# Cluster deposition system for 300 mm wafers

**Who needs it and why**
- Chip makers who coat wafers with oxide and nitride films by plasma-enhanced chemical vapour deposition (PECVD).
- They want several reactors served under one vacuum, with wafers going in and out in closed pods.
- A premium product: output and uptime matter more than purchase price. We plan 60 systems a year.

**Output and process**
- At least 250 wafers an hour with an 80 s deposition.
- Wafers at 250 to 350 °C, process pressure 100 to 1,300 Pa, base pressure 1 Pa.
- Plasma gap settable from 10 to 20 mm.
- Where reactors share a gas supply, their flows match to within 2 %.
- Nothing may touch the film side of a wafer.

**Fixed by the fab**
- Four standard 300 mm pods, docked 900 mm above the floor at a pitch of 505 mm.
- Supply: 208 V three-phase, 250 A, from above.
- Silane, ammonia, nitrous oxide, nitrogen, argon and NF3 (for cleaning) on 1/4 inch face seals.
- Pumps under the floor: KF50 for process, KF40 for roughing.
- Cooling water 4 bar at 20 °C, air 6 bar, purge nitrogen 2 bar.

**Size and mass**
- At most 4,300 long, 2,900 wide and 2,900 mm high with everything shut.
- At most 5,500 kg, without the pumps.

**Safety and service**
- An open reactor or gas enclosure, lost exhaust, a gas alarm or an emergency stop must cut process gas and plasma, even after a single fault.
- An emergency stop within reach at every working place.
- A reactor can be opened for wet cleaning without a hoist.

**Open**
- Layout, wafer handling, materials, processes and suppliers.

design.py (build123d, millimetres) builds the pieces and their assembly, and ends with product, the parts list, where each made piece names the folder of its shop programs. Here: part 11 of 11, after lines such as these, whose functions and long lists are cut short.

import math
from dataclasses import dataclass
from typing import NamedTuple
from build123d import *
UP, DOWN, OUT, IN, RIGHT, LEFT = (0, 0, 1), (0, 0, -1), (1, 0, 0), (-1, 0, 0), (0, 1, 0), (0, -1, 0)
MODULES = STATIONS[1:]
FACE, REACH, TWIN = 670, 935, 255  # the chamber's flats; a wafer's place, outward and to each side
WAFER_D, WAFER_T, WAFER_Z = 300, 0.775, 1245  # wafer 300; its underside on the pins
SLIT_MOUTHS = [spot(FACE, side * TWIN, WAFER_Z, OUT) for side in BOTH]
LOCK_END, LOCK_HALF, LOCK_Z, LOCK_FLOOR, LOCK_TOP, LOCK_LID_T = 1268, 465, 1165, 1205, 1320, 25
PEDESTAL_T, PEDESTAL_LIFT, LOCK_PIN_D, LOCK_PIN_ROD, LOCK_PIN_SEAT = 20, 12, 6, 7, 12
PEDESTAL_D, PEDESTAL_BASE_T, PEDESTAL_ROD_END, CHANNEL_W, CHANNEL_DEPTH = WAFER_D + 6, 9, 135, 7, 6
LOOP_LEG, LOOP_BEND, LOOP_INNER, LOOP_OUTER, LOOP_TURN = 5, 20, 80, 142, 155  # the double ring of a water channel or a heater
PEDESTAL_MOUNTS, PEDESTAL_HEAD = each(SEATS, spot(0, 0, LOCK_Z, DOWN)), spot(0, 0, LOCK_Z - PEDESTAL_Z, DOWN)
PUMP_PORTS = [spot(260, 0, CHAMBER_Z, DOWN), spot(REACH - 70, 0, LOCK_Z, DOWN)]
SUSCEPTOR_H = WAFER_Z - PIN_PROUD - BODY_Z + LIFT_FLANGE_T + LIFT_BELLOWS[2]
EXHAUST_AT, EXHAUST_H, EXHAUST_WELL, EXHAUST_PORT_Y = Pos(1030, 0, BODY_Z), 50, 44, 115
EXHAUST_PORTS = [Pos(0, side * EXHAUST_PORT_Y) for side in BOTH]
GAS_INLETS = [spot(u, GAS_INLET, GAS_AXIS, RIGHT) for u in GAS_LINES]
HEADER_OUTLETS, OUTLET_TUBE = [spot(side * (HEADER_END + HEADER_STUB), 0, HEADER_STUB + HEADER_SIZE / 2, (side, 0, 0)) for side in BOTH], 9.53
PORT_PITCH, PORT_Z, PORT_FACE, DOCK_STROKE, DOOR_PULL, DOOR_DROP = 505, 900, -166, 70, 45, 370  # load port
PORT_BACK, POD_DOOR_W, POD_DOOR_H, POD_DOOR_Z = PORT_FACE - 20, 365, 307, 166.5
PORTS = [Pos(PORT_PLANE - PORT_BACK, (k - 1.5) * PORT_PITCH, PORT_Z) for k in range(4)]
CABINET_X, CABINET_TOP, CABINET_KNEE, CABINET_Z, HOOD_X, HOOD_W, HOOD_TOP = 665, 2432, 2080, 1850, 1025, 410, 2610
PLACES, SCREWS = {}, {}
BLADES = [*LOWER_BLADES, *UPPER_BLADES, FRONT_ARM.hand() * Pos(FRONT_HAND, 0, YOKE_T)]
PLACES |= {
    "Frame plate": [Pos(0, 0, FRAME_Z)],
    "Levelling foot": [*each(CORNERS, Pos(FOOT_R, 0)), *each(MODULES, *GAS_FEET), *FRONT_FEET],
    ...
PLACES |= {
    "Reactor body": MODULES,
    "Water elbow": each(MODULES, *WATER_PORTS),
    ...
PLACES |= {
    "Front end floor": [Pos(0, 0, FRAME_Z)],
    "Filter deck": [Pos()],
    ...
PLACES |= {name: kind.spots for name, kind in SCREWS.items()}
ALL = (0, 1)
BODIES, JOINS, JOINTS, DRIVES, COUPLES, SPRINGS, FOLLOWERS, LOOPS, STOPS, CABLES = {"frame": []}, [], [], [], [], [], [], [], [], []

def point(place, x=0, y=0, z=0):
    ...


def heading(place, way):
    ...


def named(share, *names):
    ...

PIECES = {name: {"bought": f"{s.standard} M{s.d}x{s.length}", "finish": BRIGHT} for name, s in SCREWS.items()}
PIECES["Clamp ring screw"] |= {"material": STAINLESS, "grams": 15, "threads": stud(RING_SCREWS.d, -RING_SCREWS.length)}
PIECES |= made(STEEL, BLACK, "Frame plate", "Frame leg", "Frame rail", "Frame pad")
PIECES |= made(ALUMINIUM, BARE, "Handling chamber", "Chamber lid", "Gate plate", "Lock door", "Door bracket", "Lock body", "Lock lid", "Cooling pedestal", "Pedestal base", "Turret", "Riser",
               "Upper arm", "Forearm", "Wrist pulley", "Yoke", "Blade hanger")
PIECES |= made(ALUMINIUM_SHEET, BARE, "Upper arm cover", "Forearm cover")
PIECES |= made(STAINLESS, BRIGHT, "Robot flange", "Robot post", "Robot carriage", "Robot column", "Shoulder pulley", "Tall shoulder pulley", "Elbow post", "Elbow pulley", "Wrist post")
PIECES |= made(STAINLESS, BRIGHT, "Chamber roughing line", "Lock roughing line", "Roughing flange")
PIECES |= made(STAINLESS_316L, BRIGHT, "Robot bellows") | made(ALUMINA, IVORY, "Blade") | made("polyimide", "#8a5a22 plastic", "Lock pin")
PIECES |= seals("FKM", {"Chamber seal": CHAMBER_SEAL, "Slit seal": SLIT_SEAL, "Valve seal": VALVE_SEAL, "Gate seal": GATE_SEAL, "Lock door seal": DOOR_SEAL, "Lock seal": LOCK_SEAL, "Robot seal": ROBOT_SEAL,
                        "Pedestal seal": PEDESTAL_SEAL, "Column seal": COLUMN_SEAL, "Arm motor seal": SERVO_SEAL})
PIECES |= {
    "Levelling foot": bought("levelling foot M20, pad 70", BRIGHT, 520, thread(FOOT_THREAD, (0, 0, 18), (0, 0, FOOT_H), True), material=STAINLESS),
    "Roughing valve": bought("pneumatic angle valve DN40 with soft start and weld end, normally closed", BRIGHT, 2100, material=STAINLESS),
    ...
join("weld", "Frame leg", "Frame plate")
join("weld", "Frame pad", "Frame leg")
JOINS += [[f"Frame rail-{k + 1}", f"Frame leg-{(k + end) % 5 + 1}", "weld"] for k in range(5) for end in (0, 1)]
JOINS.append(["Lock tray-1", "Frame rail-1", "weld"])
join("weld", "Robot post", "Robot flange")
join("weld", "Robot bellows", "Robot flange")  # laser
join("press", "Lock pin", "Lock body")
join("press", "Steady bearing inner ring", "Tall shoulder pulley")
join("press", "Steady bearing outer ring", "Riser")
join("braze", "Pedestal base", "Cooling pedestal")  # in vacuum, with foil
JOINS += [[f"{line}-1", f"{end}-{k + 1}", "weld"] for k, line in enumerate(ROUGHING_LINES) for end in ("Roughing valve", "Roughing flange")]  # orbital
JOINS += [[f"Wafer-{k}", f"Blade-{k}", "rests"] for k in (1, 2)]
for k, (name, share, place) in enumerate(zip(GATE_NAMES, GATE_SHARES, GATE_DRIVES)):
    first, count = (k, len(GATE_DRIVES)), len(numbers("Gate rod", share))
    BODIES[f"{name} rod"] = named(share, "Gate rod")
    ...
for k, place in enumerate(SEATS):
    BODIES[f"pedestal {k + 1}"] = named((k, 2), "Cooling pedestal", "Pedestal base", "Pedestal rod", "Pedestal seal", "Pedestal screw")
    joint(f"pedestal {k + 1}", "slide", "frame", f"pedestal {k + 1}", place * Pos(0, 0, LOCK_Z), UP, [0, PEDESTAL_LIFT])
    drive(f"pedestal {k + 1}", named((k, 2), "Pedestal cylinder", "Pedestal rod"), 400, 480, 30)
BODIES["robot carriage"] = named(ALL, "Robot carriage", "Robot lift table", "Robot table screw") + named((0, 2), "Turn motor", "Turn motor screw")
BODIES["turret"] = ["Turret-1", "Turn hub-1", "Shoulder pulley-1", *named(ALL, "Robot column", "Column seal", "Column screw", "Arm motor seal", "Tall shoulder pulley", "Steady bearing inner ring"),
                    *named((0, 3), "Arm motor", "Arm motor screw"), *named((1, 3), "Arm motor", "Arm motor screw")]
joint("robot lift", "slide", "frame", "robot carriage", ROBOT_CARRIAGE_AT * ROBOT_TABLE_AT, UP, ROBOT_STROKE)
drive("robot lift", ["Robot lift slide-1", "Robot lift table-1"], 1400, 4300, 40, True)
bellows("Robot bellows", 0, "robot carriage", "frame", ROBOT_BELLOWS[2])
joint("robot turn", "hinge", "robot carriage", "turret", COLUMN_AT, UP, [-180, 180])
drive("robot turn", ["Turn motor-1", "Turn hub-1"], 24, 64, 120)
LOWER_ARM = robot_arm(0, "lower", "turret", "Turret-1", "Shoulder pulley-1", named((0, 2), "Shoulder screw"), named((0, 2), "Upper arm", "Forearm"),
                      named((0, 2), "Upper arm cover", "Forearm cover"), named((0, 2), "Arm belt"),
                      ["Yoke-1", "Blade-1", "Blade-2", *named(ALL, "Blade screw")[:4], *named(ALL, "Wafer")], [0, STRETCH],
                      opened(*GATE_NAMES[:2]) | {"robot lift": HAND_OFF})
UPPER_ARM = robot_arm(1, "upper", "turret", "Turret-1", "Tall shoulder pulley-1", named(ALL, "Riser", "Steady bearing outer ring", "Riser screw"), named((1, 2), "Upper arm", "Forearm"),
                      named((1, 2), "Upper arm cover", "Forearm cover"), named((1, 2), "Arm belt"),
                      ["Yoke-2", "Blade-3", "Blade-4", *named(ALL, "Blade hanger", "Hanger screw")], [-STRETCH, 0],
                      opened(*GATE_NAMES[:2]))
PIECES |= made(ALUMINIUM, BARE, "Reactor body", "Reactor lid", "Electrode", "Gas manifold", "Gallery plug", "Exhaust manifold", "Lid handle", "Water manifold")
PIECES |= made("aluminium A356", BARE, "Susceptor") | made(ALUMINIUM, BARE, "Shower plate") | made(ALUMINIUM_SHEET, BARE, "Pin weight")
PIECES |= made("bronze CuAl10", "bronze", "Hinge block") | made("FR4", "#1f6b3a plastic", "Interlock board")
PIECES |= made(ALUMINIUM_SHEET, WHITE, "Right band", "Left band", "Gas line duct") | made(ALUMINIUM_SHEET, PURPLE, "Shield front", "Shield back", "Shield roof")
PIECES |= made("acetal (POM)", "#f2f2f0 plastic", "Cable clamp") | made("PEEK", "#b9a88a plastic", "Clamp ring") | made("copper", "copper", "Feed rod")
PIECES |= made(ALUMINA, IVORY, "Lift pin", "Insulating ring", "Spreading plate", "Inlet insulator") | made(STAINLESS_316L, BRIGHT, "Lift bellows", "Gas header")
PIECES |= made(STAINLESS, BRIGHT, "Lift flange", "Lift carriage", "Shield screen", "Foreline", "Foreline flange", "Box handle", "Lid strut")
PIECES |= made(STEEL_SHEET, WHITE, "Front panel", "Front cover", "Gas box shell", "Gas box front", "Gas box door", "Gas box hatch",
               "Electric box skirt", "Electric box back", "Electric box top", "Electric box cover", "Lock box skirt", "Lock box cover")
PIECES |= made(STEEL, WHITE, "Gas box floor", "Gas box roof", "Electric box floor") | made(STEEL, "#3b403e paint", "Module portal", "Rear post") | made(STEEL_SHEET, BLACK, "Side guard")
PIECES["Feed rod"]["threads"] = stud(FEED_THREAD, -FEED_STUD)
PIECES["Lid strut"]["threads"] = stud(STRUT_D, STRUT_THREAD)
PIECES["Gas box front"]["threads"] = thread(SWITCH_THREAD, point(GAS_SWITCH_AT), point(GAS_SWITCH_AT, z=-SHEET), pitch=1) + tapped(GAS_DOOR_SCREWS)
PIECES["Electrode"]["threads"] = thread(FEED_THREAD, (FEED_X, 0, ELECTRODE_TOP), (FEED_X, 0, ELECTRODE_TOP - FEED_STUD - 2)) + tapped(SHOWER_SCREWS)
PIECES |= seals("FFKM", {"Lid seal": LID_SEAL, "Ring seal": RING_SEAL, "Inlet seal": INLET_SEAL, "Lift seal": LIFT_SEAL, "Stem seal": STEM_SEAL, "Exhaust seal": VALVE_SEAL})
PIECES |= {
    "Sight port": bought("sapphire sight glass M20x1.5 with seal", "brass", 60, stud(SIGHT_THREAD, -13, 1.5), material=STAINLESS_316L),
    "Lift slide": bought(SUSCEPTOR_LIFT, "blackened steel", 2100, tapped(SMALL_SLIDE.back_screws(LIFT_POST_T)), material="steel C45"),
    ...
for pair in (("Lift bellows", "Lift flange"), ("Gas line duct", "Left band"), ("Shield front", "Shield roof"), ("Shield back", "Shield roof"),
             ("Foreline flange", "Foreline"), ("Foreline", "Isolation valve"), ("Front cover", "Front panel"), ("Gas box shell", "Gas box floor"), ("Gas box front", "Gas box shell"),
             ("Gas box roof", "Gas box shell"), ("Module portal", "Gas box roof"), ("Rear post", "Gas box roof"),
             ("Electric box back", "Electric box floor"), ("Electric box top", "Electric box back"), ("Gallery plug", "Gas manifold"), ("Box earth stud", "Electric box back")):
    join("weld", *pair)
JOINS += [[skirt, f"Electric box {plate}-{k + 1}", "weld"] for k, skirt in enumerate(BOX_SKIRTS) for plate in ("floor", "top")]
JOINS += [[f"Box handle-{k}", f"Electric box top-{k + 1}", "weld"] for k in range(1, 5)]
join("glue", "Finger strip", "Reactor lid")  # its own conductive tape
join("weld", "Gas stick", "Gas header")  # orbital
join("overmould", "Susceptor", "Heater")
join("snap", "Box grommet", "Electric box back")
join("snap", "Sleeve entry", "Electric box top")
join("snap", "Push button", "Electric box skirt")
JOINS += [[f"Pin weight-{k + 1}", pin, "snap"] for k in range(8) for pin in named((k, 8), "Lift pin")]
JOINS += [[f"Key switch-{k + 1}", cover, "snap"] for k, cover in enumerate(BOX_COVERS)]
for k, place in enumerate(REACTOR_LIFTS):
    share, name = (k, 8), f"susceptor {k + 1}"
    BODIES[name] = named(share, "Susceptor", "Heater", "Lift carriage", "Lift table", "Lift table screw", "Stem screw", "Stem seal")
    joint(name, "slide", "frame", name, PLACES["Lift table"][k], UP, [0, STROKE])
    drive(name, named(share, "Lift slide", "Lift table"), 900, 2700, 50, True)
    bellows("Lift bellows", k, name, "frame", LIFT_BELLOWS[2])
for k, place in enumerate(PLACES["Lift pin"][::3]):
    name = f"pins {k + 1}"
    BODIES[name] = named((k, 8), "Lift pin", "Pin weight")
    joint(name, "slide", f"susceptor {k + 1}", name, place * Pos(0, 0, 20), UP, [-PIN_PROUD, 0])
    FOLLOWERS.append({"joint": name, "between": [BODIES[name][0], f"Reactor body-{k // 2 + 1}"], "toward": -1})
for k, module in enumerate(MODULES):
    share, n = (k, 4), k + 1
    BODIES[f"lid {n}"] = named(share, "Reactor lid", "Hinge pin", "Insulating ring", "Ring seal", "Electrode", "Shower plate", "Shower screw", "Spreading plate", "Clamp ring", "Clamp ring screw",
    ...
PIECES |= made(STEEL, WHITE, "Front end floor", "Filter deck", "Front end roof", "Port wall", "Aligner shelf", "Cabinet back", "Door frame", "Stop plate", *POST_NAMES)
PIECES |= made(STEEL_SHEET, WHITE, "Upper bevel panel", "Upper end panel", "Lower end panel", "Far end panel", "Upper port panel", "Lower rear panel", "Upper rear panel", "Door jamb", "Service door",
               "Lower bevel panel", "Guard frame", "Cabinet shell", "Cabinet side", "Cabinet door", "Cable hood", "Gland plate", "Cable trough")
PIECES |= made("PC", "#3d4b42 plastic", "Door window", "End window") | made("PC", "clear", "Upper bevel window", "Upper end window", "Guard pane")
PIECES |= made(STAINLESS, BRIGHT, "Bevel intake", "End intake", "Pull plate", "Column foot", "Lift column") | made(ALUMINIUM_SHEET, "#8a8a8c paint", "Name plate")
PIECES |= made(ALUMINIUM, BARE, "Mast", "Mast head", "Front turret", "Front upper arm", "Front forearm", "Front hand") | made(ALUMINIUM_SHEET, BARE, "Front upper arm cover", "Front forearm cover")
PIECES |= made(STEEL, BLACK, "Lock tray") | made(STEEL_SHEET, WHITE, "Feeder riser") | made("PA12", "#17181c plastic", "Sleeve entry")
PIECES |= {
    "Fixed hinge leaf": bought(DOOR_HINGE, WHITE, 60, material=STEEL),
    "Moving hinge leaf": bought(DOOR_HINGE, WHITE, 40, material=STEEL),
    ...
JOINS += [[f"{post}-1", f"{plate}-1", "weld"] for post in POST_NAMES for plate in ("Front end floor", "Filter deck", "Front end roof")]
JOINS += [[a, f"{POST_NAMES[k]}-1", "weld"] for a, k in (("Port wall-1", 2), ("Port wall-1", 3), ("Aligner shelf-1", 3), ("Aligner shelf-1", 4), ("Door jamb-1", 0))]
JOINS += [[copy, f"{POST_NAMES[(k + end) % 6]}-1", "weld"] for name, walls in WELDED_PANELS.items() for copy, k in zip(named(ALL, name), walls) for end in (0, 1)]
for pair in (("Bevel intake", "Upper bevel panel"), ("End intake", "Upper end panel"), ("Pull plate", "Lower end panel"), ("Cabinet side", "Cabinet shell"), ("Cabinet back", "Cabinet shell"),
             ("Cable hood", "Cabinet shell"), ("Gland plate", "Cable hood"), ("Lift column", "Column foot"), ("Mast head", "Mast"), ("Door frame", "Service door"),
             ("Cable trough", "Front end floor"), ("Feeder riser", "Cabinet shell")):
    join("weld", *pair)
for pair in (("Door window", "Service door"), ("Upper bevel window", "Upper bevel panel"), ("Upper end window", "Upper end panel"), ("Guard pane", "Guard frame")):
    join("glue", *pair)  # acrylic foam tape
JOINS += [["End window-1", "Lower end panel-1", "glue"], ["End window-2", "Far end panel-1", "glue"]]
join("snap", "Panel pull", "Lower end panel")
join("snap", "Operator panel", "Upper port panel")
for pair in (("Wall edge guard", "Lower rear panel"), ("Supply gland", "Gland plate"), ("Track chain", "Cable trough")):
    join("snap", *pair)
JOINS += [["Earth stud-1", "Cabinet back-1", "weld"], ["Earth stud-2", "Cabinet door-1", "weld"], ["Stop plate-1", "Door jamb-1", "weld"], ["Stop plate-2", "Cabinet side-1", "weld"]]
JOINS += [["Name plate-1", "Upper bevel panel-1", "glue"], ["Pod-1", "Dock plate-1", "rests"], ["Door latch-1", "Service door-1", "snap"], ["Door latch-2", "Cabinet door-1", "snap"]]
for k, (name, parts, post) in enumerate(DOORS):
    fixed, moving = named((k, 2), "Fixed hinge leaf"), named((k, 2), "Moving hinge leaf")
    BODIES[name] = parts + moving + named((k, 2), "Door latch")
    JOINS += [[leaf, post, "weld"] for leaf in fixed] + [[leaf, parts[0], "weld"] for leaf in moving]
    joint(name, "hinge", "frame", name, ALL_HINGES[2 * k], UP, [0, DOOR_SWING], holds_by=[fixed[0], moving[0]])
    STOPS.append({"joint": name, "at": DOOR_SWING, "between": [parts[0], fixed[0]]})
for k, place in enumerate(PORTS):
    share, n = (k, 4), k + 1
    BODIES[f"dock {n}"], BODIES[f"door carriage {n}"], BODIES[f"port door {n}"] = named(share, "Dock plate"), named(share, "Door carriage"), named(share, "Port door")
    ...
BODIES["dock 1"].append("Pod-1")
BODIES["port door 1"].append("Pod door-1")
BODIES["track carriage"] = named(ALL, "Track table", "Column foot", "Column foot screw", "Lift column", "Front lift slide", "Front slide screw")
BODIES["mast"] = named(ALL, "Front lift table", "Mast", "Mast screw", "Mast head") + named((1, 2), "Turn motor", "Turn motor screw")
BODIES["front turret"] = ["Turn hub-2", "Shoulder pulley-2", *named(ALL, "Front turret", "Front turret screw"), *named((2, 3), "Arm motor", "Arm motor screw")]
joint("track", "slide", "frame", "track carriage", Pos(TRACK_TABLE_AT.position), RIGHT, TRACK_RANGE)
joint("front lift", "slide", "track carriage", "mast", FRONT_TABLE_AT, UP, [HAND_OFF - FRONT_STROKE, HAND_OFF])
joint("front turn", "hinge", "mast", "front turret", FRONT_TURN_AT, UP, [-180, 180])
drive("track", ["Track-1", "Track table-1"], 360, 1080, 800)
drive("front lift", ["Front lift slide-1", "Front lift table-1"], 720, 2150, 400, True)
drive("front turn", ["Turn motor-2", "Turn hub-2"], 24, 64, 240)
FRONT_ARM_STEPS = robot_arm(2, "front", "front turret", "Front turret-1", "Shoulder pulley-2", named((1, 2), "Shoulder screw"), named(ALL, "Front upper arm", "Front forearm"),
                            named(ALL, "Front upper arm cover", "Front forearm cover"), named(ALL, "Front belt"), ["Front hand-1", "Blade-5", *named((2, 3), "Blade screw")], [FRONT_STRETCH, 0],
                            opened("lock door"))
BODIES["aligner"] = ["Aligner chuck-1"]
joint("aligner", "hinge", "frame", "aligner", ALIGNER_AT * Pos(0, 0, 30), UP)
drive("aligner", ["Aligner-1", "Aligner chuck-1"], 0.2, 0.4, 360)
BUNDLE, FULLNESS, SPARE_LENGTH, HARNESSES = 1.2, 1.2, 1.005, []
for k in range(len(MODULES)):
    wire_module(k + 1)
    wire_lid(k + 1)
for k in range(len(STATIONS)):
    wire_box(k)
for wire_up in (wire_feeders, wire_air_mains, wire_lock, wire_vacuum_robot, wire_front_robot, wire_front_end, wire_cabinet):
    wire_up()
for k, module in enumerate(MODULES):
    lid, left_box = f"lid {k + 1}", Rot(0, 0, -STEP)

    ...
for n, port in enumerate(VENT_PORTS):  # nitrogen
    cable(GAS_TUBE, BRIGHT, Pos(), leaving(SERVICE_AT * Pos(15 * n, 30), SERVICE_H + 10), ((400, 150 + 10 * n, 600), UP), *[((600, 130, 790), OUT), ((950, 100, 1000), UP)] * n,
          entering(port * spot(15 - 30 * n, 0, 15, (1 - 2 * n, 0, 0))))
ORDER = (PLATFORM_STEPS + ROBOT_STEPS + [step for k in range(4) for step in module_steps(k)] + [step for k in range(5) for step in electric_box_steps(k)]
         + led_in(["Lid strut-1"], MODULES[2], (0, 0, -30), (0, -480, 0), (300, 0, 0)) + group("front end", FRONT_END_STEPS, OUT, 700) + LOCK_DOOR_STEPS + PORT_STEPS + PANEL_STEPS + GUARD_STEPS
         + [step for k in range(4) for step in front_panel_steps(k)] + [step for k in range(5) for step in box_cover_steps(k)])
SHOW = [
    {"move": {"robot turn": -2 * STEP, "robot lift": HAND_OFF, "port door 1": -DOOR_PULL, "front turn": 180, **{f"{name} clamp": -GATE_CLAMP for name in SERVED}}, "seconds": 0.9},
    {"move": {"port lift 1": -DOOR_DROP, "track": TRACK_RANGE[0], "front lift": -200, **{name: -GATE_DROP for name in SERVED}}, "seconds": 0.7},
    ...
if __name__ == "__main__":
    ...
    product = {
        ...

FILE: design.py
        "pieces": PIECES,
        "bodies": BODIES,
        "joins": JOINS,
        "joints": JOINTS,
        "stops": STOPS,
        "loops": LOOPS,
        "couples": COUPLES,
        "followers": FOLLOWERS,
        "springs": SPRINGS,
        "bends": [["Track chain-1", "Lift column-1"]],
        "drives": DRIVES,
        "tools": [{"on": f"Blade-{k + 1}", "at": point(place), "payload_kg": 0.128} for k, place in enumerate(BLADES)]
                 + [{"on": f"Dock plate-{k + 1}", "at": point(place), "payload_kg": 9} for k, place in enumerate(PORTS)],
        # Supply: 208 V three-phase, 250 A, enters the hood; main breaker, contactor and distribution block feed the five breaker strips at 63 A each.
        # The control supply (24 V 5 A) is fused off the breaker, ahead of the contactor: it feeds the stop loop, the safety relay and the contactor's coil; the lock box's key switch resets them.
        # Each strip feeds its RF generators (208 V 15 A each) and its control rack (208 V 32 A; 24 V 20 A).
        # Each sleeve carries a reactor's coaxial cable and its matcher's lead from the box below it; the right one also the remote source's leads and the lid's earth, the left one two pilot hoses.
        # A module's three looms run from its rack through hoods on the box: servo drives to both lift motors and brakes, thyristors to both heaters (208 V 15 A), 24 V outputs to lid jack, throttle and
        # valve terminal, 208 V to the valve's jacket, and inputs from the gauge and the stop button. The seven stop buttons, three of them at the load ports and beside the service and cabinet doors, and the door interlocks drop the main contactor.
        # Each interlock board (24 V 1.5 A) has two force-guided relays in series, each on its own channel of the stop button, which enable RF and feed the valve pilots; lid switch, gas door switch,
        # extract switch, the fab's gas alarm and the generators' flow switches drop both, and they pull in again only if both have let go. A changeover relay feeds either the process gases'
        # pilots or the NF3's, never both. The processor drives the 16 pilots singly, to the sequencer's orders over RS-485.
        # A third force-guided relay lies between these and the gas zones and RF enable. The reactor's vacuum switch, the pump's run contact, the isolation valve's open switch and the
        # showerheads' limit relay (120 degrees) hold it in series. Gates, isolation valve and nitrogen are fed ahead of it, to pump down and vent. The lid jack's 24 V is switched by
        # the pressure switch's atmosphere contact. A third thyristor feeds the exhaust manifold's heater (208 V 4 A).
        # The flow controllers and the gas door switch are in the signals' loom, the extract and pressure switches in the drives', the lid switch in the source's lead.
        # The two robot controllers (208 V 8 A each) drive four axes each. The gates' reed switches (24 V) go to the inputs of their station's valve terminal.
        # The first rack feeds the front end: fan filters (208 V 1 A each), and at 24 V the ports, aligner, door interlock and operator panel, which runs the sequencer and masters the bus.
        # Air, 6 bar, and nitrogen, 2 bar, enter at the service block; water, 4 bar, at each module's manifold; the gases at the face seals in each gas box.
        "harnesses": HARNESSES,
        "cables": CABLES,
        "order": ORDER,
        "show": SHOW,
        "spec": {
            "grams": 4900000,  # an estimate: dry, without the pumps under the floor
            "size": [3855, 2540, HOOD_TOP],
            "volts": 208, "watts": 80000, "wafer": WAFER_D, "mbar": 0.01, "bake_c": 120, "bar": 6, "range_c": [250, 350],
            "hot": {name: 350 for name in named(ALL, "Susceptor")} | {name: 120 for name in named(ALL, "Exhaust manifold", "Isolation valve")},
            "vacuum": named(ALL, "Handling chamber", "Chamber lid", "Lock body", "Lock lid", "Reactor body", "Reactor lid"),
            "wetted": named((0, 4), "Reactor body", "Susceptor", "Shower plate", "Electrode", "Spreading plate", "Inlet insulator", "Gas manifold", "Exhaust manifold", "Foreline"),
            "meets": ["SiH4", "NH3", "N2O", "NF3 plasma"],
            "flows": [{"of": "process gas", "bar": 0.01, "in": point(MODULES[0] * EXHAUST_AT * EXHAUST_PORTS[0], z=15), "out": point(PLACES["Foreline flange"][0], z=-10),
                       "open": {"throttle 1": 0}, "bore": 20},
                      {"of": "silane gas", "bar": 3, "in": point(PLACES["Gas stick"][0] * GAS_INLETS[0], z=5), "out": point(PLACES["Gas header"][0] * HEADER_OUTLETS[0], z=-5), "bore": 4},
                      {"of": "nitrogen gas", "bar": 1, "in": point(PUMP_PORTS[1], z=-20), "out": point(PLACES["Roughing flange"][1], z=-10), "bore": 30},
                      {"of": "water", "bar": 4, "in": point(PLACES["Water elbow"][0], 0, -26, 8), "out": point(PLACES["Water elbow"][1], 0, -26, 8), "bore": 6},
                      {"of": "water", "bar": 4, "in": point(PEDESTAL_MOUNTS[0], 0, LOOP_LEG, PEDESTAL_ROD_END + 10), "out": point(PEDESTAL_MOUNTS[0], 0, -LOOP_LEG, PEDESTAL_ROD_END + 10), "bore": 5}],
            "mates": [
                ["Handling chamber-1", "slit 300", point(SLIT_MOUTHS[0]), OUT],
                ["Lock body-1", "slit 300", [LOCK_END, TWIN, WAFER_Z], OUT],
                ["Reactor body-1", "slit 300", point(MODULES[0] * SLIT_MOUTHS[0]), heading(MODULES[0], IN)],
                ["Susceptor-1", "wafer pocket 300", point(PLACES["Susceptor"][0], z=SUSCEPTOR_H), UP],
                ["Cooling pedestal-1", "wafer chuck 300", point(PLACES["Cooling pedestal"][0], z=PEDESTAL_T), UP],
                ["Wafer-1", "wafer 300"],
                ["Foreline flange-1", "KF50 flange", point(PLACES["Foreline flange"][0]), DOWN],
                ["Roughing flange-2", "KF40 flange", point(PLACES["Roughing flange"][1]), DOWN],
                ["Gas stick-1", "face seal 1/4 female", point(PLACES["Gas stick"][0] * GAS_INLETS[0]), DOWN],
                ["Dock plate-2", "load port", point(PORTS[1]), UP],
                ["Port door-2", "port door", point(PORTS[1], PORT_FACE, 0, POD_DOOR_Z), OUT],
            ],
        },
    }
